**Hand-over note: small motorised positioning stage**

I visited a small milling shop that sells motion parts from a catalogue to laboratories and instrument builders. Its customers want to move a sensor, a lens or a sample along a straight line under computer control. The shop needs a single-axis positioning stage with its motor attached, and expects to sell 500 a year.

**What it must do**
- Travel 50 mm.
- Push 45 N at the payload face at 12.7 mm/s, and 80 N briefly at a crawl.
- Carry 2 kg lying flat, or 1 kg upright, and stay put when the supply is off.
- Move in steps of 0.01 mm or finer, within 0.1 mm over the travel, with no play to be felt on reversal, even as parts wear.

**What it must fit**
- Space: 180 mm long, 32 mm wide and 36 mm high, open at the top and sides.
- Mass: under 350 g.
- Customers' drivers: step and direction, 24 V, 1 A a phase, two phases.
- Payload brackets: four M2 screws, 13 mm apart along the travel and 14.4 mm across it.
- Customers drill their own flat host plates from the catalogue drawing. M2.5 screws come up from below, and two 3 mm pins must repeat the position.
- Two catalogue accessories must fit later without rework: a dust film 10.4 mm wide and 0.1 mm thick, and end switches whose M2 screws reach up to 6 mm into the stage's side.

**Use and service**
- Indoors, on a bench, with light dust.
- A customer must be able to change the motor with the stage on its host, without disturbing the line of travel.

**Price and making**
This is a middle-priced product. Smooth motion without play sells it, but buyers do compare prices. The shop mills and saws; it has no grinding or thread rolling, and this volume will not pay for moulding or casting tools. One fitter assembles the stages with hand tools.

## Design

**Design decisions**

**1. Loads to design for.** The payload face is 32 mm above the base and the drive axis 14.3 mm, so the push has a lever of 17.7 mm. It tips the carriage with 45 × 17.7 = 0.80 N m running and 80 × 17.7 = 1.4 N m at the peak. The payload adds 20 N downwards. A stall against an end stop may reach an estimated 140 N.

**2. A sliding screw moves the carriage.** A belt on a 10 mm pulley needs 45 × 5 = 225 N mm, and one motor step moves it π × 10 / 200 = 0.16 mm. Both rule it out without a gearbox. A ball screw runs easily backwards, so with the supply off only the small drag of motor and bearings would hold an upright load. I take a rolled 1/4-20 Acme screw, 6.35 mm across with a 1.27 mm lead. It needs 600 rpm for 12.7 mm/s, and a full step is 1.27 / 200 = 0.00635 mm.

**3. A 28 mm motor is the size that fits.** At a friction of 0.14 the screw is about 33% efficient, and I allow 8 N mm for drag.
- Running: 45 × 1.27 / (2π × 0.33) + 8 = 36 N mm. The motor gives about 60 at 600 rpm.
- Peak: 80 × 1.27 / (2π × 0.33) + 8 = 57 N mm. The motor gives about 65 at a crawl.

A 20 mm motor holds only some 20 to 40 N mm, and a 35 mm motor is wider than the space. The choice is a NEMA 11 stepper, 31.5 mm long.

**4. One profile rail guides the carriage.** Two 4 mm rods would sag 10 × 88.5³ / (48 × 200 000 × 12.6) = 0.06 mm at mid-travel, and their bushes need running play. A preloaded size 7 rail lies on the body's floor along its whole length. The screw runs above it, 0.3 mm clear of the ball block. The rail's M3 screws come from below, because the lead screw covers its top.

**5. The nut sits beyond the block.** Above the block, the 12 mm nut would lift the screw and payload by at least 2.5 mm. Length is easier to spare than height. The nut is acetal with PTFE. A 4 N spring pushes a ring up 20° ramps on its six fingers and closes them as they wear. The carrier's spine reaches over the nut, so the rubber end pads take the stop and the nut does not. The body's length follows: 51 travel + 35.5 spine + 2 for pads = 88.5 mm.

**6. Thrust stays out of the motor.** Any end float in the motor's bearings would appear as play. Two flanged 4 × 11 × 4 bearings share one bore in the bearing plate and take thrust both ways. The peak is 80 / 350 = 0.23 of their static rating. A picked shim between the inner rings sets the preload. The tail bearing floats endways in the cap, so heat cannot jam the screw.

**7. The carriage lines up the screw.** Dowelled end plates would have to match the summed errors of seat, rail, block, carrier and nut. Instead, each plate has 2.4 mm holes for M2 screws and shifts 0.2 mm each way. The fitter runs the carriage up to it and then tightens it. The plates start 0.3 mm above the base, so they never touch the host.

**8. The motor comes off as a unit.** A windowed cage sits on the bearing plate's pilot and is clocked by one dowel. Straight screws would be hidden behind the motor, so its four M2 screws lean 20° and a driver passes beside the motor. The motor's 23 mm screw square is wider than the 22.2 mm cage, so an adapter plate joins them. Pilots of 12.99 mm in 13 mm bores keep the shafts in line. A slit coupling, rated at 0.2 N m against the motor's 0.09, takes up the rest.

**9. An extrusion forms the body.** Milled from solid, the 21.4 mm cavity would have to be undercut 6 mm each side through a 9.4 mm slot. A year's need is 500 × 88.5 mm = 44 m of profile. The walls are 2 mm thick, with feet 3.9 mm wide and 8.5 mm high. These take the host's M2.5 screws in blind holes, so a long screw cannot reach the guide.

**10. The carriage top leaves a path for the film.** The film passes under an acetal piece at each end, up 25° slopes and under the top plate's rib, through a 0.3 mm gap. The payload's M2 screws go through the plate into the carriage base and may reach 5 to 6 mm below the face.

**11. No cable moves.** The driver's lead plugs into a six-way socket on the motor's rear. At rest the windings make 2 × 1² × 2.7 = 5.4 W, so the driver should reduce its current; the screw holds the load.

**Making**
- Body: 6063-T6, extruded and sawn. The rail seat is milled through the slot, in line with the pins' round hole and short slot.
- End cap, bearing plate, cage, adapter, carrier, carriage base and carriage plate: 6061-T6, milled from bar. In the bearing plate and the cage, the seats that set the shaft line are cut in one set-up; the adapter's second set-up is centred on its through bore.
- Carriage ends: acetal, milled from sheet.
- Bumpers: nitrile rubber, die-cut from sheet.
- The end cap, bearing plate, cage and carriage plate are anodised red, the carrier black.
- Bought: motor, coupling, screw with nut, rail with block, bearings, shims and fasteners.

**Assembly**
1. Press the dowel and push the inner thrust bearing into the bearing plate. Gauge the shim, then fit the plate with its screws slack.
2. Join block, carrier, nut, screw and bumpers. Slide them in with the rail until it stops on the plate, and screw the rail down from below.
3. Add shim, outer bearing and locknut. Run the carriage up and tighten the plate.
4. Fit tail bearing and cap, and tighten the cap with the carriage beside it.
5. Join motor, adapter, coupling and cage. Drive the adapter's screws through the holes in the cage's front flange.
6. Fit this unit, drive the leaning screws and clamp the coupling through a side window.
7. Fit carriage base, plate and ends. Run in and measure.

To change the motor, loosen the coupling's front clamp and remove the four leaning screws. The guide and bearing plate stay set.

**Check against the brief**
- Travel 50 mm: met, 51 mm between stops.
- 45 N at 12.7 mm/s: to be tested. The calculated torque leaves 40% in reserve.
- 80 N at a crawl: to be tested. The reserve is 12%, and at a friction of 0.2 (26% efficiency) the need rises to 80 × 1.27 / (2π × 0.26) + 8 = 70 N mm and the motor stalls. The thread must stay greased, and the interval for that has yet to be found.
- 2 kg flat: to be tested. The supplier must confirm the block for 1.5 N m of tipping: 1.4 from the push and 20 × 4.25 = 85 N mm from the payload, whose screws are centred 4.25 mm in front of the block's middle.
- 1 kg upright, supply off: met by calculation. The load turns the screw with at most 10 × 1.27 / 2π = 2 N mm, and at a friction of 0.08 or more the thread, with its 4° lead angle, locks itself.
- Step 0.01 mm: met, 0.00635 mm.
- 0.1 mm over the travel: to be tested.
- No play through wear: to be tested at 45 N. The nut remains a wearing part.
- Space: met, 162.2 × 28 × 32 mm in 180 × 32 × 36 mm.
- Mass under 350 g: met by estimate, 310 g.
- Driver supply: met, 24 V and 1 A a phase.
- Payload brackets: met, 13 × 14.4 mm.
- Host plate: met. With two round holes the host's pin spacing would have to be true to within the pins' play, which a customer's own drilling will not hold. The hole nearer the motor is therefore a slot, 3 mm wide and 4 mm long along the travel, and the spacing may be (4 - 3) / 2 = 0.5 mm out either way. The round hole alone sets the place along the travel. Screws stand in two rows 21 mm apart at 25 mm pitch, and the pins are 60 mm apart. The drawing must show that the pins' midpoint lies 0.25 mm nearer the motor than the screws', and that the pins may stand at most 2.8 mm high, where the rail begins.
- Film: to be tested. The slot's rounded edges leave only 0.1 mm of flat under each side of it.
- End switches: met for room. The carriage clears their screws by at least 0.7 mm.
- Motor change on the host: met, given access at both sides. The unit must draw back 103.9 - 93.5 = 10.4 mm to clear the screw's end, and the space leaves 180 - 162.2 = 17.8 mm.
- Light dust: to be tested.
- Middle price: not costed. The extrusion's die and smallest order, the bought parts, the milling and the fitter's time must be priced before release.

Trade-offs: friction alone holds the end plates' alignment, so a plate that is taken off must be set again. The slot is open to dust until the film is fitted. Only 1 mm of floor is clamped between the rail and its screw heads. Without an encoder, a stall loses position unnoticed. This stays open: the shop must be asked whether an end switch should come as standard, to find the position again.

design.py (build123d, millimetres) builds the pieces and their assembly, and ends with product, the parts list, where each made piece names the folder of its shop programs. Its other words: bodies: what moves as one, the first standing still; joins: how the copies of a body hold; joints: a tree, each at 0 in the pose drawn; stops: copies that meet at the end of a range; couples: gears, screws, belts and cables; cables: drawn only; order: each copy with the way it comes from, and how far; show: about six seconds of the product at work; stands: false if it is held, hung or bolted down; mounted: what a wall, door or bench holds; carries: the load of its use; yearly: how many are made in a year; spec: the ratings, loads, sizes and flows of such a product; drives: what moves each axis; tools: tool points with their payload; unit: two parts of one bought reducer or screw; tolerances: datums, sizes and fits that matter, by piece. Part 1 of 2:

FILE: design.py
"""Miniature lead screw stage: NEMA 11 stepper, slit coupling, anti-backlash nut and one profile rail in a slotted extrusion.

X runs along the travel from the end cap to the motor; the base of the body is z = 0.
"""
import math

from build123d import *


# Threads and holes
PITCH = {1.6: 0.35, 2: 0.4, 2.5: 0.45, 3: 0.5}
CLEARANCE = {1.6: 1.8, 2: 2.2, 2.5: 2.7, 3: 3.4}
WIDE_M2_HOLE = 2.4  # ISO 273 medium
DRILL_POINT = 140
DRILL_PAST = 3  # pitches that a blind hole is drilled past its thread
LEAD_IN = 0.3
EDGE_BREAK = 0.2
PILOT_PLAY = 0.04

# Body
BODY_LENGTH = 88.5
BODY_SIDE = 25.4
BODY_RADIUS = 2.6
SLOT_WIDTH = 9.4
LIP = 3
LIP_RADIUS = 0.4
WALL, INNER_RADIUS = 2, 1
FLOOR = 3.8
TOP_BOSS = 3  # corner filling that takes the end screws
SILL_WIDTH, SILL_HEIGHT = 3.9, 8.5  # the walls' thick feet, beside the block's path
SEAT_HEIGHT = 2.8  # milled rail seat
SEAT_PLAY = 0.05
AXIS_HEIGHT = 14.3
CORNER_PATTERN = 20.4
CORNER_THREAD_DEPTH = 4.5
SWITCH_HOLE_INSET, SWITCH_HOLE_HEIGHT = 3.4, 15.8  # M2, for the optional limit switches; the carriage clears screws that go in 6
MOUNT_PITCH, MOUNT_ROWS, MOUNT_DEPTH = 25, 21, 5  # M2.5, blind in the sills, so that no screw of the host can reach the guide
PIN_HOLE_D, PIN_HOLE_SPAN = 3, 60  # H7, under the rail: the host's pins line up the travel
PIN_SLOT = 4  # length of the hole nearer the motor, so that the host's pin spacing may be 0.5 out either way
REAM_STOCK, REAMER_ROOM = 0.1, 0.6

# Guide: size 7 miniature profile rail, tapped from below
RAIL_WIDTH, RAIL_HEIGHT, RAIL_LENGTH, RAIL_PITCH, RAIL_SCREWS = 7, 4.8, 88, 15, 6
RAIL_HEAD_D, RAIL_HEAD_DEPTH = 6, 1.8
RACE_HEIGHT, BALL_D = 3.4, 1.2
BLOCK_WIDTH, BLOCK_LENGTH, BLOCK_STEEL_LENGTH = 17, 22.5, 13.5
GUIDE_HEIGHT, BLOCK_GAP = 8, 1.5
BLOCK_PATTERN, BLOCK_THREAD_DEPTH = (8, 12), 2.5

# End cap and bearing plate
# Both shift 0.2 each way on their screws, and are tightened with the carriage run up to them: that lines the screw up with the rail
PLATE_THICKNESS, PLATE_CHAMFER = 5, 0.4
PLATE_LIFT = 0.3  # keeps them above the base wherever they are set
CORNER_WEB = 2.7  # left under the screw heads
CORNER_RELIEF_D, CORNER_RELIEF_PATTERN = 6, 21.2
STRIP_HOLE_DEPTH = 3  # M1.6 in the top edge, for the optional cover strip
WIRE_HOLE_D, WIRE_HOLE_OFFSET = 1.6, 8.2
TAIL_BORE, TAIL_D, TAIL_WIDTH, TAIL_RING_D = 3, 8, 3, 4.3  # MR83ZZ
TAIL_POCKET_DEPTH, BEARING_PLAY = 3.6, 0.01  # the tail bearing floats between the screw's shoulder and the pocket's floor
TAIL_INSET = 0.3
TAIL_RELIEF_D, TAIL_RELIEF = 6.5, 0.4  # the floor meets the outer ring only
DOWEL_D, DOWEL_LENGTH, DOWEL_DEPTH, DOWEL_PRESS = 2.5, 6, 3.4, 0.02  # ISO 2338; clocks the cage by its lowest driver hole

# Thrust bearings: two F694ZZ, C0 350 N. The 80 N peak is 0.23 C0, and a stall on a bumper (140 N at most) 0.4 C0
BEARING_BORE, BEARING_D, BEARING_WIDTH, INNER_RING_D = 4, 11, 4, 6.2
BEARING_FLANGE_D, BEARING_FLANGE, FLANGE_RECESS_D = 12.5, 1, 12.8
# The shim lies between the inner rings. Their gap is gauged with them pushed together, so that both bearings' end play is taken up.
# The shim is picked from steps of 0.01 to be 0.005 to 0.015 thinner than that gap, which gives 5 to 25 N of preload.
# The locknut clamps rings and shim solid on the screw's shoulder, at 0.5 N m; that force passes no ball
SHIM_D, SHIM = 6, 0.3
LOCK_PITCH, LOCKNUT_FLATS, LOCKNUT_HEIGHT = 0.5, 7, 2

# Cage and adapter
CAGE_LENGTH, CAGE_SIDE, CAGE_RADIUS = 25.8, 22.2, 3
CAGE_FLANGE = 2.8
WINDOW_WIDTH, WINDOW_RADIUS = 14.6, 3.2
CAGE_BORE = 13
CAGE_PILOT_D = CAGE_BORE - 0.01  # h7 in H7, on bearing plate and adapter: the two pilots keep motor and screw in line
BUTTON_CIRCLE = 17.6
# The cage's M2 screws lean toward the side windows, so that a straight driver reaches them past the motor
CAGE_SCREW_LEAN, CAGE_SCREW_LENGTH, CAGE_THREAD_DEPTH, CAGE_DRILL_PAST = 20, 5, 3.6, 1.5
CAGE_PATTERN, CAGE_SEAT, CAGE_SEAT_D = (16, 10), 1.9, 4.4  # DIN 974 counterbore
ADAPTER_THICKNESS, ADAPTER_RADIUS, ADAPTER_CHAMFER = 6.4, 2, 0.7
ADAPTER_PILOT, ADAPTER_BORE = 1.2, 11
ADAPTER_WEB = 3.5
ADAPTER_RELIEF_D, ADAPTER_RELIEF_PATTERN = 6.5, 24

# Motor: NEMA 11 face
MOTOR_SIDE, MOTOR_PATTERN, MOTOR_PILOT_D, MOTOR_PILOT = 28, 23, 22, 2
MOTOR_LENGTH, MOTOR_CORNER, REAR_CHAMFER = 31.5, 1.5, 0.7
FRONT_BELL, REAR_BELL, SEAM = 6.5, 7, 0.2
MOTOR_THREAD_DEPTH = 3.5
TIE_RELIEF_DEPTH, TIE_LENGTH = 2.3, 25
SHAFT_D, SHAFT_LENGTH = 5, 18
MOTOR_BEARING_D, MOTOR_BEARING_WIDTH = 11, 3
ROTOR_D, AIR_GAP, YOKE_BORE = 15, 0.1, 24
POLES, POLE_WIDTH, SHOE_WIDTH, SHOE = 8, 2.6, 4.8, 1
COIL_BUILD, COIL_HEIGHT, END_TURN_ROOM = 1.5, 2, 3.6
SOCKET_WIDTH, SOCKET_LENGTH, SOCKET_HEIGHT, SOCKET_PROUD = 15.5, 5.5, 5.4, 2.7
SOCKET_WALL, SOCKET_BACK = 0.7, 2.4
SOCKET_RIB_WIDTH, SOCKET_RIB = 1.2, 0.7
CONTACTS, CONTACT_PITCH, CONTACT, CONTACT_TAIL = 6, 2, 0.5, 0.7  # JST PH
LEAD_WIRE_D = 0.4

# Coupling
COUPLING_D, COUPLING_LENGTH, COUPLING_HUB = 12.7, 14, 4.5
COUPLING_SLIT, COUPLING_BRIDGE = 0.35, 2.8
COUPLING_SLIT_ANGLES = (180, 0, 90, 270, 0, 180)
COUPLING_GAP = 5.7  # from the adapter's face
CLAMP_OFFSET, CLAMP_SEAT, CLAMP_SLIT, CLAMP_HEAD_D = 4.1, 1.3, 0.6, 3.2

# Lead screw: 1/4-20 Acme, rolled and PTFE-coated, bought with its ends machined and its nut on it
SCREW_D, SCREW_ROOT_D, LEAD = 6.35, 4.8, 1.27
FLANK_ANGLE, ROOT_FLAT = 29, 0.42
SHOULDER_D = 5.6  # the thread runs out through the chamfer of this shoulder
TAIL_NECK_D, TAIL_NECK = 4.6, 5
HOLD_FLATS, HOLD_LENGTH = 4, 4  # a socket on this hexagon holds the screw against the locknut
JOURNAL_PLAY = 0.01
LOCK_RELIEF_D, LOCK_RELIEF, THREAD_PAST_NUT = 3.3, 1, 0.5
STUB_D, STUB_LENGTH = 3, 4.6

# Anti-backlash nut: moulded in acetal with PTFE
NUT_LENGTH, NUT_FLANGE = 11.5, 2.5
TAKE_UP, FLANK_PLAY = 0.25, 0.04  # the fingers can close by TAKE_UP, at the screw's crest and at its root
NUT_PILOT_D, NUT_PILOT = 9, 1.2
NUT_FLANGE_D, NUT_EAR_D, NUT_SCREW_SPAN = 12, 4, 16.2
SPRING_PILOT_D, SPRING_PILOT, NECK_SLOPE = 10.4, 0.7, 0.4
NUT_NECK_D, RAMP_END_D, RAMP_END, RAMP_ANGLE = 8.6, 10, 10.5, 20
BARB_D, NUT_NOSE, NUT_NOSE_D = 10.7, 0.7, 8.8  # the square barb keeps the ring on when the screw is out
FINGERS, FINGER_ROOT, NUT_SLIT = 6, 3.2, 1.2
RING_D, RING_BORE, RING_LENGTH = 12, 9, 2.3
SPRING_D, SPRING_WIRE, SPRING_TURNS = 12, 0.7, 3
SPRING_FITTED = 5  # 13.5 when free: 4 N on the ring

# Carriage
CARRIAGE_X = 46.2
CARRIAGE_LENGTH, CARRIAGE_WIDTH, CARRIAGE_TOP = 17, 18, 32
CARRIER_LENGTH, CARRIER_WIDTH, CARRIER_FOOT = 24, 20, 8
SWITCH_ROOM = 4.5  # the foot stops short of screws in the switch holes
NECK_WIDTH, SPINE_HEIGHT, TUNNEL = 7.8, 12.4, 7
LEDGE = 1.5  # lies against the block's datum side
HORN_HEIGHT = 2.6  # the spine reaches over the nut and takes the stop
BUMPER = 1
NECK_SCREW_SPAN, NECK_THREAD_DEPTH = 6.5, 4
NUT_THREAD_DEPTH = 4.2
BASE_BOTTOM, BASE_THICKNESS = 26.2, 3.8
NECK_GROOVE, NECK_CHAMFER = 0.3, 0.1
# The optional cover strip, a film 10.4 x 0.1, passes under the white ends, up the base's slopes and under the plate's rib
RIB_WIDTH, RIB, STRIP_GAP = 10.6, 1.4, 0.3
STRIP_SLOPE, STRIP_RISE = 25, 1.5
TOP_THICKNESS, TOP_CHAMFER = 2, 0.4
TOP_SCREW_PATTERN = (5.2, 13.6)
PAYLOAD_PATTERN = (13, 14.4)  # M2: the payload's screws go in 5 to 6
FLAT_HEAD_D, FLAT_HEAD_RIM, FLAT_SCREW_LENGTH = 3.5, 0.05, 5  # JCIS 10-70 M2, type 3 countersunk
COUNTERSINK_D = 3.8
FLAG_HOLE_D, FLAG_HOLE_DEPTH = 1.5, 2.5  # for the optional limit switch flag
INDEX_OFFSET, INDEX_DEPTH = 2, 0.2
END_THICKNESS, END_BOTTOM, END_HEIGHT, END_RADIUS = 3.6, 25.8, 6.1, 0.5
END_SCREW_SPAN, END_SCREW_LENGTH, END_THREAD_DEPTH = 6.2, 5, 3.4
END_HEAD_D, END_HEAD_DEPTH = 2.5, 1.2

# Places that follow from the sizes
CAGE_X = BODY_LENGTH + PLATE_THICKNESS
ADAPTER_X = CAGE_X + CAGE_LENGTH
MOTOR_X = ADAPTER_X + ADAPTER_THICKNESS
COUPLING_X = ADAPTER_X - COUPLING_GAP - COUPLING_LENGTH
RAIL_X = BODY_LENGTH - RAIL_LENGTH / 2
PLATE_HEIGHT = BODY_SIDE - PLATE_LIFT
PLATE_MIDDLE = PLATE_LIFT + PLATE_HEIGHT / 2
DOWEL_Z = AXIS_HEIGHT - BUTTON_CIRCLE / 2
BEARING_SPAN = 2 * BEARING_WIDTH + SHIM
PLATE_PILOT = BEARING_SPAN - BEARING_FLANGE - PLATE_THICKNESS
LOCK_END = BEARING_SPAN + LOCKNUT_HEIGHT + THREAD_PAST_NUT
SCREW_END = LOCK_END + STUB_LENGTH
TAIL_SHOULDER = -BODY_LENGTH - TAIL_INSET
THREAD_START = TAIL_SHOULDER + TAIL_NECK
FLANK_SLOPE = math.tan(math.radians(FLANK_ANGLE / 2))
BLOCK_TOP = SEAT_HEIGHT + GUIDE_HEIGHT
CARRIER_AXIS = AXIS_HEIGHT - BLOCK_TOP
CARRIER_HEIGHT = BASE_BOTTOM + NECK_GROOVE - BLOCK_TOP
CARRIER_REAR = -BLOCK_LENGTH / 2
FOOT_START, NUT_FACE = CARRIER_REAR + SWITCH_ROOM, CARRIER_REAR + CARRIER_LENGTH
HORN_TIP = NUT_FACE + NUT_LENGTH
NECK_X = NUT_FACE - CARRIAGE_LENGTH / 2
BLOCK_X = CARRIAGE_X - NECK_X
NUT_X = BLOCK_X + NUT_FACE
BASE_TOP = BASE_BOTTOM + BASE_THICKNESS
CHANNEL_WIDTH, CHANNEL_DEPTH = RIB_WIDTH + PILOT_PLAY, RIB + STRIP_GAP
BASE_SLOPE_FOOT = BASE_THICKNESS - CHANNEL_DEPTH - STRIP_RISE
END_SLOPE_TOP = BASE_BOTTOM + BASE_SLOPE_FOOT + STRIP_GAP - END_BOTTOM
STRIP_GRADE = math.tan(math.radians(STRIP_SLOPE))
HEAD_SUNK = (COUNTERSINK_D - FLAT_HEAD_D) / 2 - FLAT_HEAD_RIM
HORN_BOTTOM = SPINE_HEIGHT - HORN_HEIGHT
BUMPER_Z = BLOCK_TOP + SPINE_HEIGHT - HORN_HEIGHT / 2
RAMP_SLOPE = math.tan(math.radians(RAMP_ANGLE))
RAMP_START = RAMP_END - (RAMP_END_D - NUT_NECK_D) / 2 / RAMP_SLOPE
RING_Z = NUT_FLANGE + SPRING_FITTED
RING_CONE_START = RAMP_START + (RING_BORE - NUT_NECK_D) / 2 / RAMP_SLOPE - RING_Z
RING_MOUTH_D = RING_BORE + 2 * (RING_LENGTH - RING_CONE_START) * RAMP_SLOPE
STACK = MOTOR_LENGTH - FRONT_BELL - REAR_BELL
SOCKET_X = FRONT_BELL + STACK
SOCKET_Z = MOTOR_SIDE / 2 + SOCKET_PROUD - SOCKET_HEIGHT
COIL_RADIUS = ROTOR_D / 2 + AIR_GAP + SHOE
TRAVEL = (BUMPER - CARRIER_REAR - BLOCK_X, BODY_LENGTH - BUMPER - HORN_TIP - BLOCK_X)

UP, DOWN, TO_MOTOR, TO_CAP, NEAR, FAR = (0, 0, 1), (0, 0, -1), (1, 0, 0), (-1, 0, 0), (0, -1, 0), (0, 1, 0)
ON_FLOOR = (Align.CENTER, Align.CENTER, Align.MIN)
FROM_END = (Align.MIN, Align.CENTER, Align.MIN)


def grid(a, b, middle=0):
    """The corners of an a by b pattern whose second coordinate is centred on middle."""
    return [(i * a / 2, middle + j * b / 2) for i in (-1, 1) for j in (-1, 1)]


def pair(span):
    return [-span / 2, span / 2]


CORNER_SCREWS = grid(CORNER_PATTERN, CORNER_PATTERN, BODY_SIDE / 2)
CORNER_RELIEFS = grid(CORNER_RELIEF_PATTERN, CORNER_RELIEF_PATTERN, BODY_SIDE / 2)
CAGE_SCREWS = grid(*CAGE_PATTERN)
BUTTON_SCREWS = [(r, 0) for r in pair(BUTTON_CIRCLE)] + [(0, r) for r in pair(BUTTON_CIRCLE)]
MOTOR_SCREWS = grid(MOTOR_PATTERN, MOTOR_PATTERN)
MOTOR_RELIEFS = grid(ADAPTER_RELIEF_PATTERN, ADAPTER_RELIEF_PATTERN)
RAIL_HOLES = [(k - (RAIL_SCREWS - 1) / 2) * RAIL_PITCH for k in range(RAIL_SCREWS)]
MOUNT_HOLES = [(BODY_LENGTH / 2 + k * MOUNT_PITCH, y) for k in (-1, 0, 1) for y in pair(MOUNT_ROWS)]
PIN_HOLE_X, PIN_SLOT_X = [RAIL_X + x for x in pair(PIN_HOLE_SPAN)]
SWITCH_HOLES = [SWITCH_HOLE_INSET, BODY_LENGTH - SWITCH_HOLE_INSET]
CONTACT_PLACES = [(k - (CONTACTS - 1) / 2) * CONTACT_PITCH for k in range(CONTACTS)]
POLE_ANGLES = [(k + 0.5) * 360 / POLES for k in range(POLES)]
SLIT_ANGLES = [k * 360 / FINGERS for k in range(FINGERS)]
CLAMPS = [COUPLING_HUB / 2, COUPLING_LENGTH - COUPLING_HUB / 2]
MOTOR_BEARINGS = [FRONT_BELL - END_TURN_ROOM - MOTOR_BEARING_WIDTH, SOCKET_X + END_TURN_ROOM]


def facing(way, *points):
    """Places whose z axis points out of a face."""
    return [Location(Plane(origin=p, z_dir=way)) for p in points]


def on_end(x, way, pattern):
    """A (y, z) pattern on a face across the travel."""
    return facing(way, *[(x, y, z) for y, z in pattern])


def on_level(z, way, pattern):
    """An (x, y) pattern on a level face."""
    return facing(way, *[(x, y, z) for x, y in pattern])


def leaning(y):
    """The way out along a cage screw on that side."""
    lean = math.radians(math.copysign(CAGE_SCREW_LEAN, y))
    return (math.cos(lean), math.sin(lean), 0)


def on_cage_screws(face, height, x):
    """Places on the cage screws' axes, x beyond the face where cage and bearing plate meet; height is that of the cage's axis."""
    inward = (CAGE_SEAT - x) * math.tan(math.radians(CAGE_SCREW_LEAN))
    return [facing(leaning(y), (face + x, y - math.copysign(inward, y), height + z))[0] for y, z in CAGE_SCREWS]


def point_height(d):
    return d / 2 / math.tan(math.radians(DRILL_POINT / 2))


def sink(d, depth):
    """A round cut into the face at each current place."""
    Cylinder(d / 2, depth, align=(Align.CENTER, Align.CENTER, Align.MAX), mode=Mode.SUBTRACT)


def countersink(d, mouth):
    Cone(d / 2, mouth / 2, (mouth - d) / 2, align=(Align.CENTER, Align.CENTER, Align.MAX), mode=Mode.SUBTRACT)


def seat(d, depth):
    """A bore with a lead-in."""
    sink(d, depth)
    countersink(d, d + 2 * LEAD_IN)


def drilled(d, depth):
    """A blind hole that ends in the drill's point."""
    sink(d, depth)
    with Locations((0, 0, -depth)):
        Cone(0, d / 2, point_height(d), align=(Align.CENTER, Align.CENTER, Align.MAX), mode=Mode.SUBTRACT)


def tapped(d, depth, past=DRILL_PAST):
    """A blind thread, plain at its major diameter, over its tap drill."""
    drilled(d - PITCH[d], depth + past * PITCH[d])
    sink(d, depth)


def turned(*outline):
    """The half section (radius, z) of a piece that is round about Z."""
    with BuildSketch(Plane.XZ) as section:
        Polygon(*outline, align=None)
    return section.sketch


def end_faces(part):
    return part.faces().filter_by(Plane.YZ).sort_by(Axis.X)


def body_section(seat_stock=0):
    """The extrusion's section, from its corners (y, z, radius); seat_stock is left on the rail's seat."""
    side, inside, lip, sill = BODY_SIDE / 2, BODY_SIDE / 2 - WALL, BODY_SIDE - LIP, BODY_SIDE / 2 - SILL_WIDTH
    shoulder = (RAIL_WIDTH + SEAT_PLAY) / 2
    half = [(side, 0, BODY_RADIUS), (side, BODY_SIDE, BODY_RADIUS), (SLOT_WIDTH / 2, BODY_SIDE, LIP_RADIUS), (SLOT_WIDTH / 2, lip, LIP_RADIUS),
            (inside - TOP_BOSS, lip, INNER_RADIUS), (inside, lip - TOP_BOSS, INNER_RADIUS), (inside, SILL_HEIGHT, LIP_RADIUS),
            (sill, SILL_HEIGHT, LIP_RADIUS), (sill, FLOOR, LIP_RADIUS), (shoulder + LEAD_IN, FLOOR, 0),
            (shoulder - seat_stock, FLOOR - LEAD_IN - seat_stock, 0), (shoulder - seat_stock, SEAT_HEIGHT + seat_stock, 0)]
    corners = half + [(-y, z, radius) for y, z, radius in reversed(half)]
    with BuildSketch(Plane.YZ) as section:
        Polygon(*[(y, z) for y, z, _ in corners], align=None)
        for y, z, radius in corners:
            if radius:
                fillet(section.vertices().sort_by_distance((y, z, 0))[0], radius)
    return section.sketch


def make_body():
    section = body_section()
    with BuildPart() as body:
        extrude(section, BODY_LENGTH, dir=TO_MOTOR)
        with BuildSketch():
            with Locations((PIN_SLOT_X, 0)):
                SlotOverall(PIN_SLOT, PIN_HOLE_D)
        extrude(amount=FLOOR, mode=Mode.SUBTRACT)
        chamfer(body.edges().group_by(Axis.Z)[0].filter_by_position(Axis.X, PIN_SLOT_X - PIN_SLOT, PIN_SLOT_X + PIN_SLOT), LEAD_IN)
        with Locations(*on_end(0, TO_CAP, CORNER_SCREWS), *on_end(BODY_LENGTH, TO_MOTOR, CORNER_SCREWS)):
            tapped(2, CORNER_THREAD_DEPTH)
        with Locations(*on_level(0, DOWN, [(RAIL_X + x, 0) for x in RAIL_HOLES])):
            sink(CLEARANCE[3], FLOOR)
            sink(RAIL_HEAD_D, RAIL_HEAD_DEPTH)
        with Locations(*on_level(0, DOWN, MOUNT_HOLES)):
            tapped(2.5, MOUNT_DEPTH)
        with Locations(*on_level(0, DOWN, [(PIN_HOLE_X, 0)])):
            seat(PIN_HOLE_D, FLOOR)
        for y, way in zip(pair(BODY_SIDE), (NEAR, FAR)):
            with Locations(*facing(way, *[(x, y, SWITCH_HOLE_HEIGHT) for x in SWITCH_HOLES])):
                seat(2, WALL)
    return body.part


def end_plate(outward):
    """What cap and bearing plate share. The face against the body is x = 0; outward is -1 or 1."""
    inner, outer = (-outward, 0, 0), (outward, 0, 0)
    with BuildPart() as plate:
        with BuildSketch(Plane.YZ):
            with Locations((0, PLATE_MIDDLE)):
                RectangleRounded(BODY_SIDE, PLATE_HEIGHT, BODY_RADIUS)
        extrude(amount=outward * PLATE_THICKNESS)
        chamfer(end_faces(plate)[0 if outward < 0 else -1].edges(), PLATE_CHAMFER)
        with Locations(*on_end(outward * PLATE_THICKNESS, outer, CORNER_RELIEFS)):
            sink(CORNER_RELIEF_D, PLATE_THICKNESS - CORNER_WEB)
        with Locations(*on_end(0, inner, CORNER_SCREWS)):
            sink(WIDE_M2_HOLE, PLATE_THICKNESS)
        with Locations((outward * PLATE_THICKNESS / 2, 0, BODY_SIDE)):
            tapped(1.6, STRIP_HOLE_DEPTH)
            countersink(1.6, 1.6 + 2 * LEAD_IN)
    return plate.part


def make_end_cap():
    blank = end_plate(-1)
    with BuildPart() as cap:
        add(blank)
        with Locations(*on_end(0, TO_MOTOR, [(0, AXIS_HEIGHT)])):
            seat(TAIL_D + BEARING_PLAY, TAIL_POCKET_DEPTH)
            sink(TAIL_RELIEF_D, TAIL_POCKET_DEPTH + TAIL_RELIEF)
        with Locations(*on_end(-PLATE_THICKNESS, TO_CAP, [(WIRE_HOLE_OFFSET, AXIS_HEIGHT)])):
            seat(WIRE_HOLE_D, PLATE_THICKNESS)
    return cap.part


def make_bearing_plate():
    """One bearing's flange is sunk in the inner face; the other's lies on the end of the cage's pilot."""
    blank = end_plate(1)
    with BuildPart() as plate:
        add(blank)
        with BuildSketch(Plane.YZ.offset(PLATE_THICKNESS)):
            with Locations((0, AXIS_HEIGHT)):
                Circle(CAGE_PILOT_D / 2)
        extrude(amount=PLATE_PILOT)
        chamfer(end_faces(plate)[-1].edges(), EDGE_BREAK)
        with Locations(*on_end(0, TO_CAP, [(0, AXIS_HEIGHT)])):
            sink(BEARING_D, BEARING_SPAN)
            sink(FLANGE_RECESS_D, BEARING_FLANGE)
        with Locations(*on_end(BEARING_FLANGE, TO_CAP, [(0, AXIS_HEIGHT)]), *on_end(PLATE_THICKNESS + PLATE_PILOT, TO_MOTOR, [(0, AXIS_HEIGHT)])):
            countersink(BEARING_D, BEARING_D + 2 * EDGE_BREAK)
        with Locations(*on_cage_screws(PLATE_THICKNESS, AXIS_HEIGHT, 0)):
            tapped(2, CAGE_THREAD_DEPTH, CAGE_DRILL_PAST)
            Cylinder(1, 1, mode=Mode.SUBTRACT)  # the slanted mouth
        with Locations(*on_end(PLATE_THICKNESS, TO_MOTOR, [(0, DOWEL_Z)])):
            drilled(DOWEL_D - REAM_STOCK, DOWEL_DEPTH + REAMER_ROOM)
            sink(DOWEL_D - DOWEL_PRESS, DOWEL_DEPTH)
            countersink(DOWEL_D - DOWEL_PRESS, DOWEL_D + 2 * EDGE_BREAK)
    return plate.part


def make_cage():
    with BuildPart() as cage:
        with BuildSketch(Plane.YZ):
            RectangleRounded(CAGE_SIDE, CAGE_SIDE, CAGE_RADIUS)
        extrude(amount=CAGE_LENGTH)
        chamfer(end_faces(cage).edges(), EDGE_BREAK)
        for plane in (Plane.XY, Plane.XZ):
            with BuildSketch(plane):
                with Locations((CAGE_LENGTH / 2, 0)):
                    RectangleRounded(CAGE_LENGTH - 2 * CAGE_FLANGE, WINDOW_WIDTH, WINDOW_RADIUS)
            extrude(amount=CAGE_SIDE, both=True, mode=Mode.SUBTRACT)
        with Locations(*on_end(0, TO_CAP, [(0, 0)]), *on_end(CAGE_LENGTH, TO_MOTOR, [(0, 0)])):
            seat(CAGE_BORE, CAGE_LENGTH / 2)
        # In the front flange these holes let the driver through to the button screws.
        with Locations(*on_end(0, TO_CAP, BUTTON_SCREWS)):
            sink(CLEARANCE[2.5], CAGE_LENGTH)
        with Locations(*on_cage_screws(0, 0, CAGE_SEAT)):
            sink(WIDE_M2_HOLE, CAGE_SCREW_LENGTH)
            Cylinder(CAGE_SEAT_D / 2, CAGE_SCREW_LENGTH, align=ON_FLOOR, mode=Mode.SUBTRACT)
    return cage.part


def make_adapter():
    with BuildPart() as adapter:
        with BuildSketch(Plane.YZ):
            RectangleRounded(MOTOR_SIDE, MOTOR_SIDE, ADAPTER_RADIUS)
        extrude(amount=ADAPTER_THICKNESS)
        chamfer(end_faces(adapter)[0].edges(), ADAPTER_CHAMFER)
        chamfer(end_faces(adapter)[-1].edges(), EDGE_BREAK)
        with BuildSketch(Plane.YZ):
            Circle(CAGE_PILOT_D / 2)
        extrude(amount=-ADAPTER_PILOT)
        chamfer(end_faces(adapter)[0].edges(), LEAD_IN)
        with Locations(*on_end(ADAPTER_THICKNESS, TO_MOTOR, [(0, 0)])):
            seat(MOTOR_PILOT_D, MOTOR_PILOT + EDGE_BREAK)  # H7, for the NEMA 11 pilot, which is up to 0.05 under size
            sink(ADAPTER_BORE, ADAPTER_THICKNESS + ADAPTER_PILOT)
        with Locations(*on_end(0, TO_CAP, MOTOR_RELIEFS)):
            sink(ADAPTER_RELIEF_D, ADAPTER_THICKNESS - ADAPTER_WEB)
        with Locations(*on_end(0, TO_CAP, MOTOR_SCREWS)):
            sink(CLEARANCE[2.5], ADAPTER_THICKNESS)
        with Locations(*on_end(0, TO_CAP, BUTTON_SCREWS)):
            sink(2.5, ADAPTER_THICKNESS)
    return adapter.part


def make_bumper():
    with BuildPart() as pad:
        Box(HORN_HEIGHT, NECK_WIDTH, BUMPER, align=ON_FLOOR)
    return pad.part


def make_carrier():
    """The origin is the middle of the block's top face."""
    with BuildPart() as carrier:
        with Locations((FOOT_START, 0)):
            Box(NUT_FACE - FOOT_START, CARRIER_WIDTH, CARRIER_FOOT, align=FROM_END)
            Box(NUT_FACE - FOOT_START, NECK_WIDTH, SPINE_HEIGHT, align=FROM_END)
        with Locations((NECK_X, 0)):
            Box(CARRIAGE_LENGTH, NECK_WIDTH, CARRIER_HEIGHT, align=ON_FLOOR)
        with Locations((CARRIER_REAR, 0, HORN_BOTTOM)):
            Box(HORN_TIP - CARRIER_REAR, NECK_WIDTH, HORN_HEIGHT, align=FROM_END)
        with Locations((FOOT_START, BLOCK_WIDTH / 2)):
            Box(NUT_FACE - FOOT_START, (CARRIER_WIDTH - BLOCK_WIDTH) / 2, LEDGE, align=(Align.MIN, Align.MIN, Align.MAX))
        chamfer(carrier.edges().group_by(Axis.Z)[-1].filter_by(Axis.X), NECK_CHAMFER)
        with BuildSketch(Plane.YZ):
            SlotCenterToCenter(2 * CARRIER_AXIS, TUNNEL, rotation=90)
        extrude(amount=CARRIER_LENGTH, both=True, mode=Mode.SUBTRACT)
        with Locations(*on_level(CARRIER_FOOT, UP, grid(*BLOCK_PATTERN))):
            sink(CLEARANCE[2], CARRIER_FOOT)
        with Locations(*on_level(CARRIER_HEIGHT, UP, [(NECK_X + x, 0) for x in pair(NECK_SCREW_SPAN)])):
            tapped(2, NECK_THREAD_DEPTH)
        with Locations(*on_end(NUT_FACE, TO_MOTOR, [(0, CARRIER_AXIS)])):
            seat(NUT_PILOT_D, NUT_PILOT + LEAD_IN)
        with Locations(*on_end(NUT_FACE, TO_MOTOR, [(y, CARRIER_AXIS) for y in pair(NUT_SCREW_SPAN)])):
            tapped(2, NUT_THREAD_DEPTH)
    return carrier.part


def make_carriage_base():
    end, floor = CARRIAGE_LENGTH / 2, BASE_THICKNESS - CHANNEL_DEPTH
    crown = end - STRIP_RISE / STRIP_GRADE
    with BuildPart() as base:
        Box(CARRIAGE_LENGTH, CARRIAGE_WIDTH, BASE_THICKNESS, align=ON_FLOOR)
        Box(CARRIAGE_LENGTH, NECK_WIDTH + PILOT_PLAY, NECK_GROOVE, align=ON_FLOOR, mode=Mode.SUBTRACT)
        with BuildSketch(Plane.XZ):
            Polygon((-end, BASE_SLOPE_FOOT), (-crown, floor), (crown, floor), (end, BASE_SLOPE_FOOT), (end, BASE_THICKNESS), (-end, BASE_THICKNESS), align=None)
        extrude(amount=CHANNEL_WIDTH / 2, both=True, mode=Mode.SUBTRACT)
        with Locations(*on_level(floor, UP, [(x, 0) for x in pair(NECK_SCREW_SPAN)])):
            sink(CLEARANCE[2], BASE_THICKNESS)
            countersink(CLEARANCE[2], COUNTERSINK_D)
        with Locations(*on_level(BASE_THICKNESS, UP, grid(*TOP_SCREW_PATTERN) + grid(*PAYLOAD_PATTERN))):
            sink(2, BASE_THICKNESS)
        with Locations(*facing(NEAR, (0, -CARRIAGE_WIDTH / 2, BASE_THICKNESS / 2)), *facing(FAR, (0, CARRIAGE_WIDTH / 2, BASE_THICKNESS / 2))):
            drilled(FLAG_HOLE_D, FLAG_HOLE_DEPTH)
            countersink(FLAG_HOLE_D, FLAG_HOLE_D + 2 * EDGE_BREAK)
        with BuildSketch():  # index line
            with Locations((INDEX_OFFSET, -CARRIAGE_WIDTH / 2)):
                RegularPolygon(INDEX_DEPTH, 4)
        extrude(amount=BASE_THICKNESS, mode=Mode.SUBTRACT)
    return base.part


def make_carriage_plate():
    with BuildPart() as plate:
        Box(CARRIAGE_LENGTH, CARRIAGE_WIDTH, TOP_THICKNESS, align=ON_FLOOR)
        chamfer(plate.edges().group_by(Axis.Z)[-1].filter_by(Axis.X), TOP_CHAMFER)
        with BuildSketch():
            Rectangle(CARRIAGE_LENGTH, RIB_WIDTH)
        extrude(amount=-RIB)
        chamfer(plate.edges().group_by(Axis.Z)[0].filter_by(Axis.X), LEAD_IN)
        with Locations(*on_level(TOP_THICKNESS, UP, grid(*PAYLOAD_PATTERN))):
            sink(CLEARANCE[2], TOP_THICKNESS)
        with Locations(*on_level(TOP_THICKNESS, UP, grid(*TOP_SCREW_PATTERN))):
            sink(CLEARANCE[2], TOP_THICKNESS)
            countersink(CLEARANCE[2], COUNTERSINK_D)
        for x, way in zip(pair(CARRIAGE_LENGTH), (TO_CAP, TO_MOTOR)):
            with Locations(*on_end(x, way, [(y, 0) for y in pair(END_SCREW_SPAN)])):
                tapped(1.6, END_THREAD_DEPTH)
    return plate.part


def make_carriage_end():
    """The face against the carriage is x = 0."""
    with BuildPart() as end:
        Box(END_THICKNESS, CARRIAGE_WIDTH, END_HEIGHT, align=FROM_END)
        fillet(end.edges().filter_by(Axis.X), END_RADIUS)
        chamfer(end_faces(end)[-1].edges(), LEAD_IN)
        with BuildSketch(Plane.XZ):
            Polygon((0, 0), (END_SLOPE_TOP / STRIP_GRADE, 0), (0, END_SLOPE_TOP), align=None)
        extrude(amount=CHANNEL_WIDTH / 2, both=True, mode=Mode.SUBTRACT)
        with Locations(*on_end(END_THICKNESS, TO_MOTOR, [(y, BASE_TOP - END_BOTTOM) for y in pair(END_SCREW_SPAN)])):
            sink(CLEARANCE[1.6], END_THICKNESS)
            sink(END_HEAD_D, END_HEAD_DEPTH)
    return end.part


# Bought units


def acme_turn(*rims):
    """One turn of a groove about Z between two rims (radius, width), starting on +X at z = 0."""
    (inner, inner_width), (outer, outer_width) = rims
    section = turned((inner, -inner_width / 2), (outer, -outer_width / 2), (outer, outer_width / 2), (inner, inner_width / 2))
    return sweep(section, Helix(LEAD, LEAD, inner), is_frenet=True)


def groove_width(radius):
    """Of the screw's thread."""
    return ROOT_FLAT + (2 * radius - SCREW_ROOT_D) * FLANK_SLOPE


def make_lead_screw():
    """Along Z from the tail to the coupling stub; z = 0 is the shoulder against the thrust bearing."""
    tail_journal, journal = (TAIL_BORE - JOURNAL_PLAY) / 2, (BEARING_BORE - JOURNAL_PLAY) / 2
    neck, crest, shoulder, relief, stub = TAIL_NECK_D / 2, SCREW_D / 2, SHOULDER_D / 2, LOCK_RELIEF_D / 2, STUB_D / 2
    tail = TAIL_SHOULDER - TAIL_WIDTH
    blank = turned((0, tail), (tail_journal - LEAD_IN, tail), (tail_journal, tail + LEAD_IN), (tail_journal, TAIL_SHOULDER), (neck, TAIL_SHOULDER),
                   (neck, THREAD_START), (crest, THREAD_START + crest - neck), (crest, shoulder - crest), (shoulder, 0), (journal, 0),
                   (journal, BEARING_SPAN - LOCK_RELIEF), (relief, BEARING_SPAN - LOCK_RELIEF), (relief, BEARING_SPAN), (journal, BEARING_SPAN),
                   (journal, LOCK_END - LEAD_IN), (journal - LEAD_IN, LOCK_END), (stub, LOCK_END), (stub, SCREW_END - LEAD_IN), (stub - LEAD_IN, SCREW_END), (0, SCREW_END))
    groove = acme_turn(*[(radius, groove_width(radius)) for radius in (SCREW_ROOT_D / 2, crest + 0.1)])
    at_nut = NUT_X - BODY_LENGTH + LEAD / 2
    turns = range(math.floor((THREAD_START - at_nut) / LEAD), math.ceil(-at_nut / LEAD) + 1)
    with BuildPart() as screw:
        revolve(blank, Axis.Z)
        with Locations(*[(0, 0, at_nut + k * LEAD) for k in turns]):
            add(groove, mode=Mode.SUBTRACT)
        with BuildSketch(Plane.XY.offset(TAIL_SHOULDER)):
            Circle(crest)
            RegularPolygon(HOLD_FLATS / 2, 6, major_radius=False, mode=Mode.SUBTRACT)
        extrude(amount=HOLD_LENGTH, mode=Mode.SUBTRACT)
    return screw.part


def make_nut():
    """Along Z; z = 0 bears on the carrier."""
    minor, major, pilot = SCREW_ROOT_D / 2 + TAKE_UP, SCREW_D / 2 + TAKE_UP, (NUT_PILOT_D - PILOT_PLAY) / 2
    spring, neck, barb = SPRING_PILOT_D / 2, NUT_NECK_D / 2, BARB_D / 2
    round_part = turned((0, -NUT_PILOT), (pilot - LEAD_IN, -NUT_PILOT), (pilot, LEAD_IN - NUT_PILOT), (pilot, NUT_FLANGE), (spring, NUT_FLANGE),
                        (spring, NUT_FLANGE + SPRING_PILOT), (neck, NUT_FLANGE + SPRING_PILOT + NECK_SLOPE), (neck, RAMP_START), (RAMP_END_D / 2, RAMP_END),
                        (barb, RAMP_END), (barb, NUT_LENGTH - NUT_NOSE), (NUT_NOSE_D / 2, NUT_LENGTH), (0, NUT_LENGTH))
    groove = acme_turn(*[(radius, LEAD - groove_width(radius) + FLANK_PLAY) for radius in (minor - 0.1, major)])
    lean = math.asin((NUT_FLANGE_D - NUT_EAR_D) / NUT_SCREW_SPAN)
    middle, ear = [(d / 2 * math.cos(lean), y + d / 2 * math.sin(lean)) for d, y in ((NUT_FLANGE_D, 0), (NUT_EAR_D, NUT_SCREW_SPAN / 2))]
    with BuildPart() as nut:
        with BuildSketch():
            with BuildLine():
                CenterArc((0, 0), NUT_FLANGE_D / 2, 0, math.degrees(lean))
                Line(middle, ear)
                RadiusArc(ear, (0, (NUT_SCREW_SPAN + NUT_EAR_D) / 2), -NUT_EAR_D / 2)
                mirror(about=Plane.YZ)
                mirror(about=Plane.XZ)
            make_face()
        extrude(amount=NUT_FLANGE)
        revolve(round_part, Axis.Z)
        Hole(minor)
        with Locations(*facing(DOWN, (0, 0, -NUT_PILOT)), *facing(UP, (0, 0, NUT_LENGTH))):
            countersink(2 * minor, SCREW_D)
        with Locations(*[(0, 0, k * LEAD) for k in range(-2, math.ceil(NUT_LENGTH / LEAD))]):
            add(groove, mode=Mode.SUBTRACT)
        with Locations(*[(0, y) for y in pair(NUT_SCREW_SPAN)]):
            Hole(CLEARANCE[2] / 2)
        for angle in SLIT_ANGLES:
            with BuildSketch(Plane.YZ.rotated((0, 0, angle))):
                with Locations((0, FINGER_ROOT + NUT_LENGTH / 2)):
                    SlotOverall(NUT_LENGTH, NUT_SLIT, rotation=90)
            extrude(amount=BARB_D, mode=Mode.SUBTRACT)
    return nut.part


def make_nut_ring():
    outside = RING_D / 2
    section = turned((RING_BORE / 2, 0), (outside, 0), (outside, RING_LENGTH - LEAD_IN), (outside - LEAD_IN, RING_LENGTH),
                     (RING_MOUTH_D / 2, RING_LENGTH), (RING_BORE / 2, RING_CONE_START))
    with BuildPart() as ring:
        revolve(section, Axis.Z)
    return ring.part


def make_nut_spring():
    rise = SPRING_FITTED - SPRING_WIRE
    coil = Helix(rise / SPRING_TURNS, rise, (SPRING_D - SPRING_WIRE) / 2, center=(0, 0, SPRING_WIRE / 2))
    with BuildPart() as spring:
        with BuildSketch(Plane(coil @ 0, z_dir=coil % 0)):
            Circle(SPRING_WIRE / 2)
        sweep(path=coil, is_frenet=True)
    return spring.part


def washer(outside, bore, thickness):
    with BuildPart() as ring:
        with BuildSketch():
            Circle(outside / 2)
            Circle(bore / 2, mode=Mode.SUBTRACT)
        extrude(amount=thickness)
    return ring.part


def rail_section(play=0):
    with BuildSketch(Plane.YZ) as section:
        Rectangle(RAIL_WIDTH + 2 * play, RAIL_HEIGHT + play, align=(Align.CENTER, Align.MIN))
        with Locations(*[(y, RACE_HEIGHT) for y in pair(RAIL_WIDTH)]):
            Circle(BALL_D / 2 - play, mode=Mode.SUBTRACT)
    return section.sketch


def make_rail():
    section = rail_section()
    with BuildPart() as rail:
        extrude(section, RAIL_LENGTH / 2, both=True)
        chamfer(end_faces(rail).edges(), LEAD_IN)
        with Locations(*[(x, 0) for x in RAIL_HOLES]):
            Hole(3 / 2)
    return rail.part


def make_block():
    way = rail_section(0.02)
    with BuildPart() as block:
        with Locations((0, 0, BLOCK_GAP)):
            Box(BLOCK_STEEL_LENGTH, BLOCK_WIDTH, GUIDE_HEIGHT - BLOCK_GAP, align=ON_FLOOR)
            Box(BLOCK_LENGTH, BLOCK_WIDTH - 0.4, GUIDE_HEIGHT - BLOCK_GAP - 0.3, align=ON_FLOOR)  # ball returns and wipers
        extrude(way, BLOCK_LENGTH, both=True, mode=Mode.SUBTRACT)
        with Locations(*on_level(GUIDE_HEIGHT, UP, grid(*BLOCK_PATTERN))):
            tapped(2, BLOCK_THREAD_DEPTH)
    return block.part


def make_outer_ring(d, inner_ring_d, width, flanged=False):
    """The flange is at z = 0. Balls and shields are drawn as part of this ring."""
    with BuildPart() as ring:
        Cylinder(d / 2, width, align=ON_FLOOR)
        chamfer(ring.edges().filter_by(GeomType.CIRCLE), 0.15)
        if flanged:
            Cylinder(BEARING_FLANGE_D / 2, BEARING_FLANGE, align=ON_FLOOR)
        Hole(inner_ring_d / 2 + 0.02)
        with Locations(*facing(DOWN, (0, 0, 0)), *facing(UP, (0, 0, width))):
            sink(d - 1.2, 0.2)
    return ring.part


def make_motor_case():
    """End bells and stator; the origin is the middle of the NEMA 11 face."""
    with BuildSketch(Plane.YZ) as outline:
        Rectangle(MOTOR_SIDE, MOTOR_SIDE)
        chamfer(outline.vertices(), MOTOR_CORNER)
    with BuildPart() as case:
        extrude(outline.sketch, MOTOR_LENGTH)
        chamfer(end_faces(case)[-1].edges(), REAR_CHAMFER)
        for x in (FRONT_BELL - SEAM, SOCKET_X):
            with BuildSketch(Plane.YZ.offset(x)):
                Rectangle(2 * MOTOR_SIDE, 2 * MOTOR_SIDE)
                add(offset(outline.sketch_local, -SEAM / 2, mode=Mode.PRIVATE), mode=Mode.SUBTRACT)
            extrude(amount=SEAM, mode=Mode.SUBTRACT)
        with BuildSketch(Plane.YZ):
            Circle(MOTOR_PILOT_D / 2)
        extrude(amount=-MOTOR_PILOT)
        chamfer(end_faces(case)[0].edges(), LEAD_IN)
        with BuildSketch(Plane.YZ.offset(FRONT_BELL - END_TURN_ROOM)):
            Circle(YOKE_BORE / 2)
        extrude(amount=STACK + 2 * END_TURN_ROOM, mode=Mode.SUBTRACT)
        with BuildSketch(Plane.YZ.offset(FRONT_BELL)):
            with PolarLocations(0, POLES, POLE_ANGLES[0]):
                Rectangle(YOKE_BORE / 2 + SHOE, POLE_WIDTH, align=(Align.MIN, Align.CENTER))
                Rectangle(COIL_RADIUS, SHOE_WIDTH, align=(Align.MIN, Align.CENTER))
            Circle(ROTOR_D / 2 + AIR_GAP, mode=Mode.SUBTRACT)
        extrude(amount=STACK)
        with Locations(*on_end(-MOTOR_PILOT, TO_CAP, [(0, 0)])):
            sink(SHAFT_D + 1, MOTOR_PILOT + FRONT_BELL)
        with Locations(*[place for x in MOTOR_BEARINGS for place in on_end(x, TO_CAP, [(0, 0)])]):
            sink(MOTOR_BEARING_D, MOTOR_BEARING_WIDTH)
        with Locations(*on_end(0, TO_CAP, MOTOR_SCREWS)):
            sink(2.5, MOTOR_THREAD_DEPTH)
        with Locations(*on_end(MOTOR_LENGTH, TO_MOTOR, MOTOR_RELIEFS)):
            sink(ADAPTER_RELIEF_D, TIE_RELIEF_DEPTH)
        with Locations(*on_end(MOTOR_LENGTH - TIE_RELIEF_DEPTH, TO_MOTOR, MOTOR_SCREWS)):
            sink(2, TIE_LENGTH)
            countersink(2, FLAT_HEAD_D + 2 * FLAT_HEAD_RIM)
        with Locations((SOCKET_X, 0, SOCKET_Z)):
            Box(REAR_BELL, SOCKET_WIDTH, SOCKET_HEIGHT, align=(Align.MIN, Align.CENTER, Align.MIN), mode=Mode.SUBTRACT)
            Box(END_TURN_ROOM, CONTACTS * CONTACT_PITCH, 2 * CONTACT_TAIL, align=(Align.MIN, Align.CENTER, Align.MAX), mode=Mode.SUBTRACT)
    return case.part


def make_motor_rotor():
    """Shaft, two toothed cups and the magnet between them, along Z from the motor's face."""
    shaft, cup, magnet, middle = SHAFT_D / 2, ROTOR_D / 2, ROTOR_D / 2 - 1, FRONT_BELL + STACK / 2
    front, rear, collar = FRONT_BELL - END_TURN_ROOM + 0.05, SOCKET_X + END_TURN_ROOM - 0.05, SHAFT_D / 2 + 1
    end = rear + MOTOR_BEARING_WIDTH - EDGE_BREAK
    section = turned((0, -SHAFT_LENGTH), (shaft - LEAD_IN, -SHAFT_LENGTH), (shaft, LEAD_IN - SHAFT_LENGTH), (shaft, front), (collar, front), (collar, FRONT_BELL),
                     (cup, FRONT_BELL), (cup, middle - 1), (magnet, middle - 1), (magnet, middle + 1), (cup, middle + 1), (cup, SOCKET_X),
                     (collar, SOCKET_X), (collar, rear), (shaft, rear), (shaft, end), (0, end))
    with BuildPart() as rotor:
        revolve(section, Axis.Z)
    return rotor.part


def make_motor_coil():
    with BuildPart() as coil:
        with BuildSketch(Plane.XY.offset(COIL_RADIUS)):
            RectangleRounded(STACK + 2 * COIL_BUILD, POLE_WIDTH + 2 * COIL_BUILD, COIL_BUILD)
            Rectangle(STACK, POLE_WIDTH, mode=Mode.SUBTRACT)
        extrude(amount=COIL_HEIGHT)
    return coil.part


def make_motor_contact():
    with BuildPart() as contact:
        with Locations((SOCKET_BACK - CONTACT, 0, SOCKET_HEIGHT / 2)):
            Box(SOCKET_LENGTH - SOCKET_BACK, CONTACT, CONTACT, align=(Align.MIN, Align.CENTER, Align.CENTER))
            Box(CONTACT, CONTACT, SOCKET_HEIGHT / 2 + CONTACT_TAIL, align=(Align.MIN, Align.CENTER, Align.MAX))
    return contact.part


def make_motor_socket():
    """Six-way side-entry housing, open to the rear, with a rib at each end of its back and its key slot in the floor."""
    contact = make_motor_contact()
    with BuildPart() as socket:
        Box(SOCKET_LENGTH, SOCKET_WIDTH, SOCKET_HEIGHT, align=(Align.MIN, Align.CENTER, Align.MIN))
        with Locations((0, 0, SOCKET_HEIGHT - SOCKET_PROUD)):
            Box(SOCKET_RIB, SOCKET_WIDTH - 2 * SOCKET_RIB_WIDTH, SOCKET_PROUD, align=FROM_END, mode=Mode.SUBTRACT)
        chamfer(socket.edges().group_by(Axis.Z)[-1], LEAD_IN)
        with Locations((SOCKET_BACK, 0, SOCKET_HEIGHT / 2)):
            Box(SOCKET_LENGTH, SOCKET_WIDTH - 2 * SOCKET_WALL, SOCKET_HEIGHT - 2 * SOCKET_WALL, align=(Align.MIN, Align.CENTER, Align.CENTER), mode=Mode.SUBTRACT)
        with Locations((SOCKET_LENGTH - 1.5, 0, 0)):
            Box(SOCKET_LENGTH, 4 * CONTACT_PITCH, SOCKET_WALL, align=(Align.MIN, Align.CENTER, Align.MIN), mode=Mode.SUBTRACT)
        with Locations(*[(0, y) for y in CONTACT_PLACES]):
            add(contact, mode=Mode.SUBTRACT)
    return socket.part


def make_coupling():
    """Along X from the lead screw's end; both hubs are slit on the underside."""
    step = (COUPLING_LENGTH - 2 * COUPLING_HUB - COUPLING_SLIT) / (len(COUPLING_SLIT_ANGLES) - 1)
    with BuildPart() as coupling:
        with BuildSketch(Plane.YZ):
            Circle(COUPLING_D / 2)
        extrude(amount=COUPLING_LENGTH)
        chamfer(coupling.edges().filter_by(GeomType.CIRCLE), LEAD_IN)
        with Locations(*on_end(COUPLING_HUB, TO_CAP, [(0, 0)])):
            sink(SHAFT_D + 0.4, COUPLING_LENGTH - 2 * COUPLING_HUB)
        for x, way, bore in ((0, TO_CAP, STUB_D), (COUPLING_LENGTH, TO_MOTOR, SHAFT_D)):
            with Locations(*on_end(x, way, [(0, 0)])):
                seat(bore, COUPLING_HUB)
        for k, angle in enumerate(COUPLING_SLIT_ANGLES):
            with Locations(Location((COUPLING_HUB + k * step, 0, 0), (angle, 0, 0))):
                with Locations((0, 0, COUPLING_BRIDGE - COUPLING_D / 2)):
                    Box(COUPLING_SLIT, 2 * COUPLING_D, COUPLING_D, align=(Align.MIN, Align.CENTER, Align.MIN), mode=Mode.SUBTRACT)
        with Locations(*[(x, 0, 0) for x in CLAMPS]):
            Box(COUPLING_HUB, CLAMP_SLIT, COUPLING_D, align=(Align.CENTER, Align.CENTER, Align.MAX), mode=Mode.SUBTRACT)
        with Locations(*facing(FAR, *[(x, COUPLING_D / 2, -CLAMP_OFFSET) for x in CLAMPS])):
            sink(CLAMP_HEAD_D, COUPLING_D / 2 - CLAMP_SEAT)
            sink(CLEARANCE[1.6], COUPLING_D / 2)
            sink(1.6, COUPLING_D)
    return coupling.part

# Standard parts


def shank(d, length, top=0):
    tip = 0.12 * d
    return [(0, -length), (d / 2 - tip, -length), (d / 2, tip - length), (d / 2, top)]


def hex_socket(z, across_flats):
    with BuildSketch(Plane.XY.offset(z)) as socket:
        RegularPolygon(across_flats / 2, 6, major_radius=False)
    return socket.sketch


def make_cap_screw(d, length):
    """ISO 4762."""
    head, key = {1.6: (3, 1.5), 2: (3.8, 1.5), 2.5: (4.5, 2)}[d]
    section = turned(*shank(d, length), (head / 2, 0), (head / 2, 0.9 * d), (head / 2 - 0.08 * d, d), (0, d))
    socket = hex_socket(d, key)
    with BuildPart() as screw:
        revolve(section, Axis.Z)
        extrude(socket, -0.55 * d, mode=Mode.SUBTRACT)
    return screw.part


def make_button_screw(d, length):
    """ISO 7380."""
    head, height, key = {2.5: (4.7, 1.4, 1.5), 3: (5.7, 1.65, 2)}[d]
    rim, crown = (head / 2, 0.15 * height), (0.21 * head, height)
    socket = hex_socket(height, key)
    with BuildPart() as screw:
        with BuildSketch(Plane.XZ):
            with BuildLine():
                Polyline(crown, (0, height), *shank(d, length), (head / 2, 0), rim)
                RadiusArc(rim, crown, -0.6 * head)
            make_face()
        revolve(axis=Axis.Z)
        extrude(socket, -0.65 * height, mode=Mode.SUBTRACT)
    return screw.part


def cross_screw(outline, top, span):
    """A screw with a cross recess in the face at z = top."""
    section = turned(*outline, (0, top))
    with BuildPart() as screw:
        revolve(section, Axis.Z)
        for plane in (Plane.XZ, Plane.YZ):
            with BuildSketch(plane):
                Polygon((-span / 2, top), (-span / 8, top - span / 2), (span / 8, top - span / 2), (span / 2, top), align=None)
            extrude(amount=span / 9, both=True, mode=Mode.SUBTRACT)
    return screw.part


def make_flat_screw(length):
    """JCIS 10-70 M2, type 3 countersunk head."""
    rim = FLAT_HEAD_D / 2
    return cross_screw([*shank(2, length, 1 - rim - FLAT_HEAD_RIM), (rim, -FLAT_HEAD_RIM), (rim, 0)], 0, 2)


def make_end_screw():
    """JCIS 10-70 M1.6, type 1 pan head."""
    return cross_screw([*shank(1.6, END_SCREW_LENGTH), (1.2, 0), (1.2, 0.35), (1.05, 0.5)], 0.5, 1.4)


def make_locknut():
    """ISO 4035 M4 x 0.5."""
    bore, face, corner = BEARING_BORE / 2, LOCKNUT_FLATS / 2, LOCKNUT_FLATS / math.sqrt(3)
    envelope = turned((bore, 0), (face, 0), (corner, LEAD_IN), (corner, LOCKNUT_HEIGHT - LEAD_IN), (face, LOCKNUT_HEIGHT), (bore, LOCKNUT_HEIGHT))
    flats = hex_socket(0, LOCKNUT_FLATS)
    with BuildPart() as nut:
        revolve(envelope, Axis.Z)
        extrude(flats, LOCKNUT_HEIGHT, mode=Mode.INTERSECT)
    return nut.part


def make_dowel():
    """ISO 2338."""
    with BuildPart() as dowel:
        Cylinder(DOWEL_D / 2, DOWEL_LENGTH, align=ON_FLOOR)
        chamfer(dowel.edges().filter_by(GeomType.CIRCLE), EDGE_BREAK)
    return dowel.part


def on_axis(x, way=1):
    """Lays a piece that is round about Z on the screw's axis."""
    return Location((x, 0, AXIS_HEIGHT), (0, 90 * way, 0))


def about_axis(pattern):
    return [(y, AXIS_HEIGHT + z) for y, z in pattern]


def about(x, pattern):
    return [(x + u, y) for u, y in pattern]


if __name__ == "__main__":
    m2x5, m2x6, m2x10, m25x6, m16x4 = (make_cap_screw(*size) for size in ((2, CAGE_SCREW_LENGTH), (2, 6), (2, 10), (2.5, 6), (1.6, 4)))
    button_screw, rail_screw = make_button_screw(2.5, 6), make_button_screw(3, 5)
    flat_screw, tie_screw, end_screw = make_flat_screw(FLAT_SCREW_LENGTH), make_flat_screw(TIE_LENGTH), make_end_screw()
    inner_ring, flanged_ring = washer(INNER_RING_D, BEARING_BORE, BEARING_WIDTH), make_outer_ring(BEARING_D, INNER_RING_D, BEARING_WIDTH, True)
    bumper, carriage_end, coil, contact = make_bumper(), make_carriage_end(), make_motor_coil(), make_motor_contact()
    motor_bearing = washer(MOTOR_BEARING_D, SHAFT_D + PILOT_PLAY, MOTOR_BEARING_WIDTH)
    end_seat = CARRIAGE_LENGTH / 2 + END_THICKNESS - END_HEAD_DEPTH
    end_screws = [(y, BASE_TOP) for y in pair(END_SCREW_SPAN)]
    assembly = Compound(children=[
        Location() * make_body(),  # Body-1
        Location() * make_end_cap(),  # End cap-1
        Location((BODY_LENGTH, 0, 0)) * make_bearing_plate(),  # Bearing plate-1
        Location((CAGE_X, 0, AXIS_HEIGHT)) * make_cage(),  # Cage-1
        Location((ADAPTER_X, 0, AXIS_HEIGHT)) * make_adapter(),  # Adapter-1
        Location((CAGE_X - DOWEL_DEPTH, 0, DOWEL_Z), (0, 90, 0)) * make_dowel(),  # Dowel-1
        *[place * m2x6 for place in on_end(-CORNER_WEB, TO_CAP, CORNER_SCREWS)],  # Cap screw
        *[place * m2x6 for place in on_end(BODY_LENGTH + CORNER_WEB, TO_MOTOR, CORNER_SCREWS)],  # Plate screw
        *[place * m2x5 for place in on_cage_screws(CAGE_X, AXIS_HEIGHT, CAGE_SEAT)],  # Cage screw
        *[place * button_screw for place in on_end(ADAPTER_X - CAGE_FLANGE, TO_CAP, about_axis(BUTTON_SCREWS))],  # Adapter screw
        *[place * m25x6 for place in on_end(MOTOR_X - ADAPTER_WEB, TO_CAP, about_axis(MOTOR_SCREWS))],  # Motor screw
        Location((MOTOR_X, 0, AXIS_HEIGHT)) * make_motor_case(),  # Motor case-1
        on_axis(MOTOR_X) * make_motor_rotor(),  # Motor rotor-1
        *[on_axis(MOTOR_X + x) * motor_bearing for x in MOTOR_BEARINGS],  # Motor bearing
        *[Location((MOTOR_X + FRONT_BELL + STACK / 2, 0, AXIS_HEIGHT), (angle, 0, 0)) * coil for angle in POLE_ANGLES],  # Motor coil
        *[place * tie_screw for place in on_end(MOTOR_X + MOTOR_LENGTH - TIE_RELIEF_DEPTH, TO_MOTOR, about_axis(MOTOR_SCREWS))],  # Motor tie screw
        Location((MOTOR_X + SOCKET_X, 0, AXIS_HEIGHT + SOCKET_Z)) * make_motor_socket(),  # Motor socket-1
        *[Location((MOTOR_X + SOCKET_X, y, AXIS_HEIGHT + SOCKET_Z)) * contact for y in CONTACT_PLACES],  # Motor contact
        Location((COUPLING_X, 0, AXIS_HEIGHT)) * make_coupling(),  # Coupling-1
        *[place * m16x4 for place in facing(FAR, *[(COUPLING_X + x, CLAMP_SEAT, AXIS_HEIGHT - CLAMP_OFFSET) for x in CLAMPS])],  # Coupling screw
        on_axis(BODY_LENGTH) * make_lead_screw(),  # Lead screw-1
        *[place * flanged_ring for place in (on_axis(BODY_LENGTH), on_axis(BODY_LENGTH + BEARING_SPAN, -1))],  # Fixed bearing outer ring
        *[place * inner_ring for place in (on_axis(BODY_LENGTH), on_axis(BODY_LENGTH + BEARING_SPAN, -1))],  # Fixed bearing inner ring
        on_axis(BODY_LENGTH + BEARING_WIDTH) * washer(SHIM_D, BEARING_BORE + 0.05, SHIM),  # Shim-1
        on_axis(BODY_LENGTH + BEARING_SPAN) * make_locknut(),  # Locknut-1
        on_axis(-TAIL_INSET, -1) * make_outer_ring(TAIL_D, TAIL_RING_D, TAIL_WIDTH),  # Tail bearing outer ring-1
        on_axis(-TAIL_INSET, -1) * washer(TAIL_RING_D, TAIL_BORE, TAIL_WIDTH),  # Tail bearing inner ring-1
        Location((BLOCK_X + HORN_TIP, 0, BUMPER_Z), (0, 90, 0)) * bumper,  # Bumper-1
        Location((BLOCK_X + CARRIER_REAR, 0, BUMPER_Z), (0, -90, 0)) * bumper,  # Bumper-2
        Location((RAIL_X, 0, SEAT_HEIGHT)) * make_rail(),  # Rail-1
        *[place * rail_screw for place in on_level(RAIL_HEAD_DEPTH, DOWN, [(RAIL_X + x, 0) for x in RAIL_HOLES])],  # Rail screw
        Location((BLOCK_X, 0, SEAT_HEIGHT)) * make_block(),  # Block-1
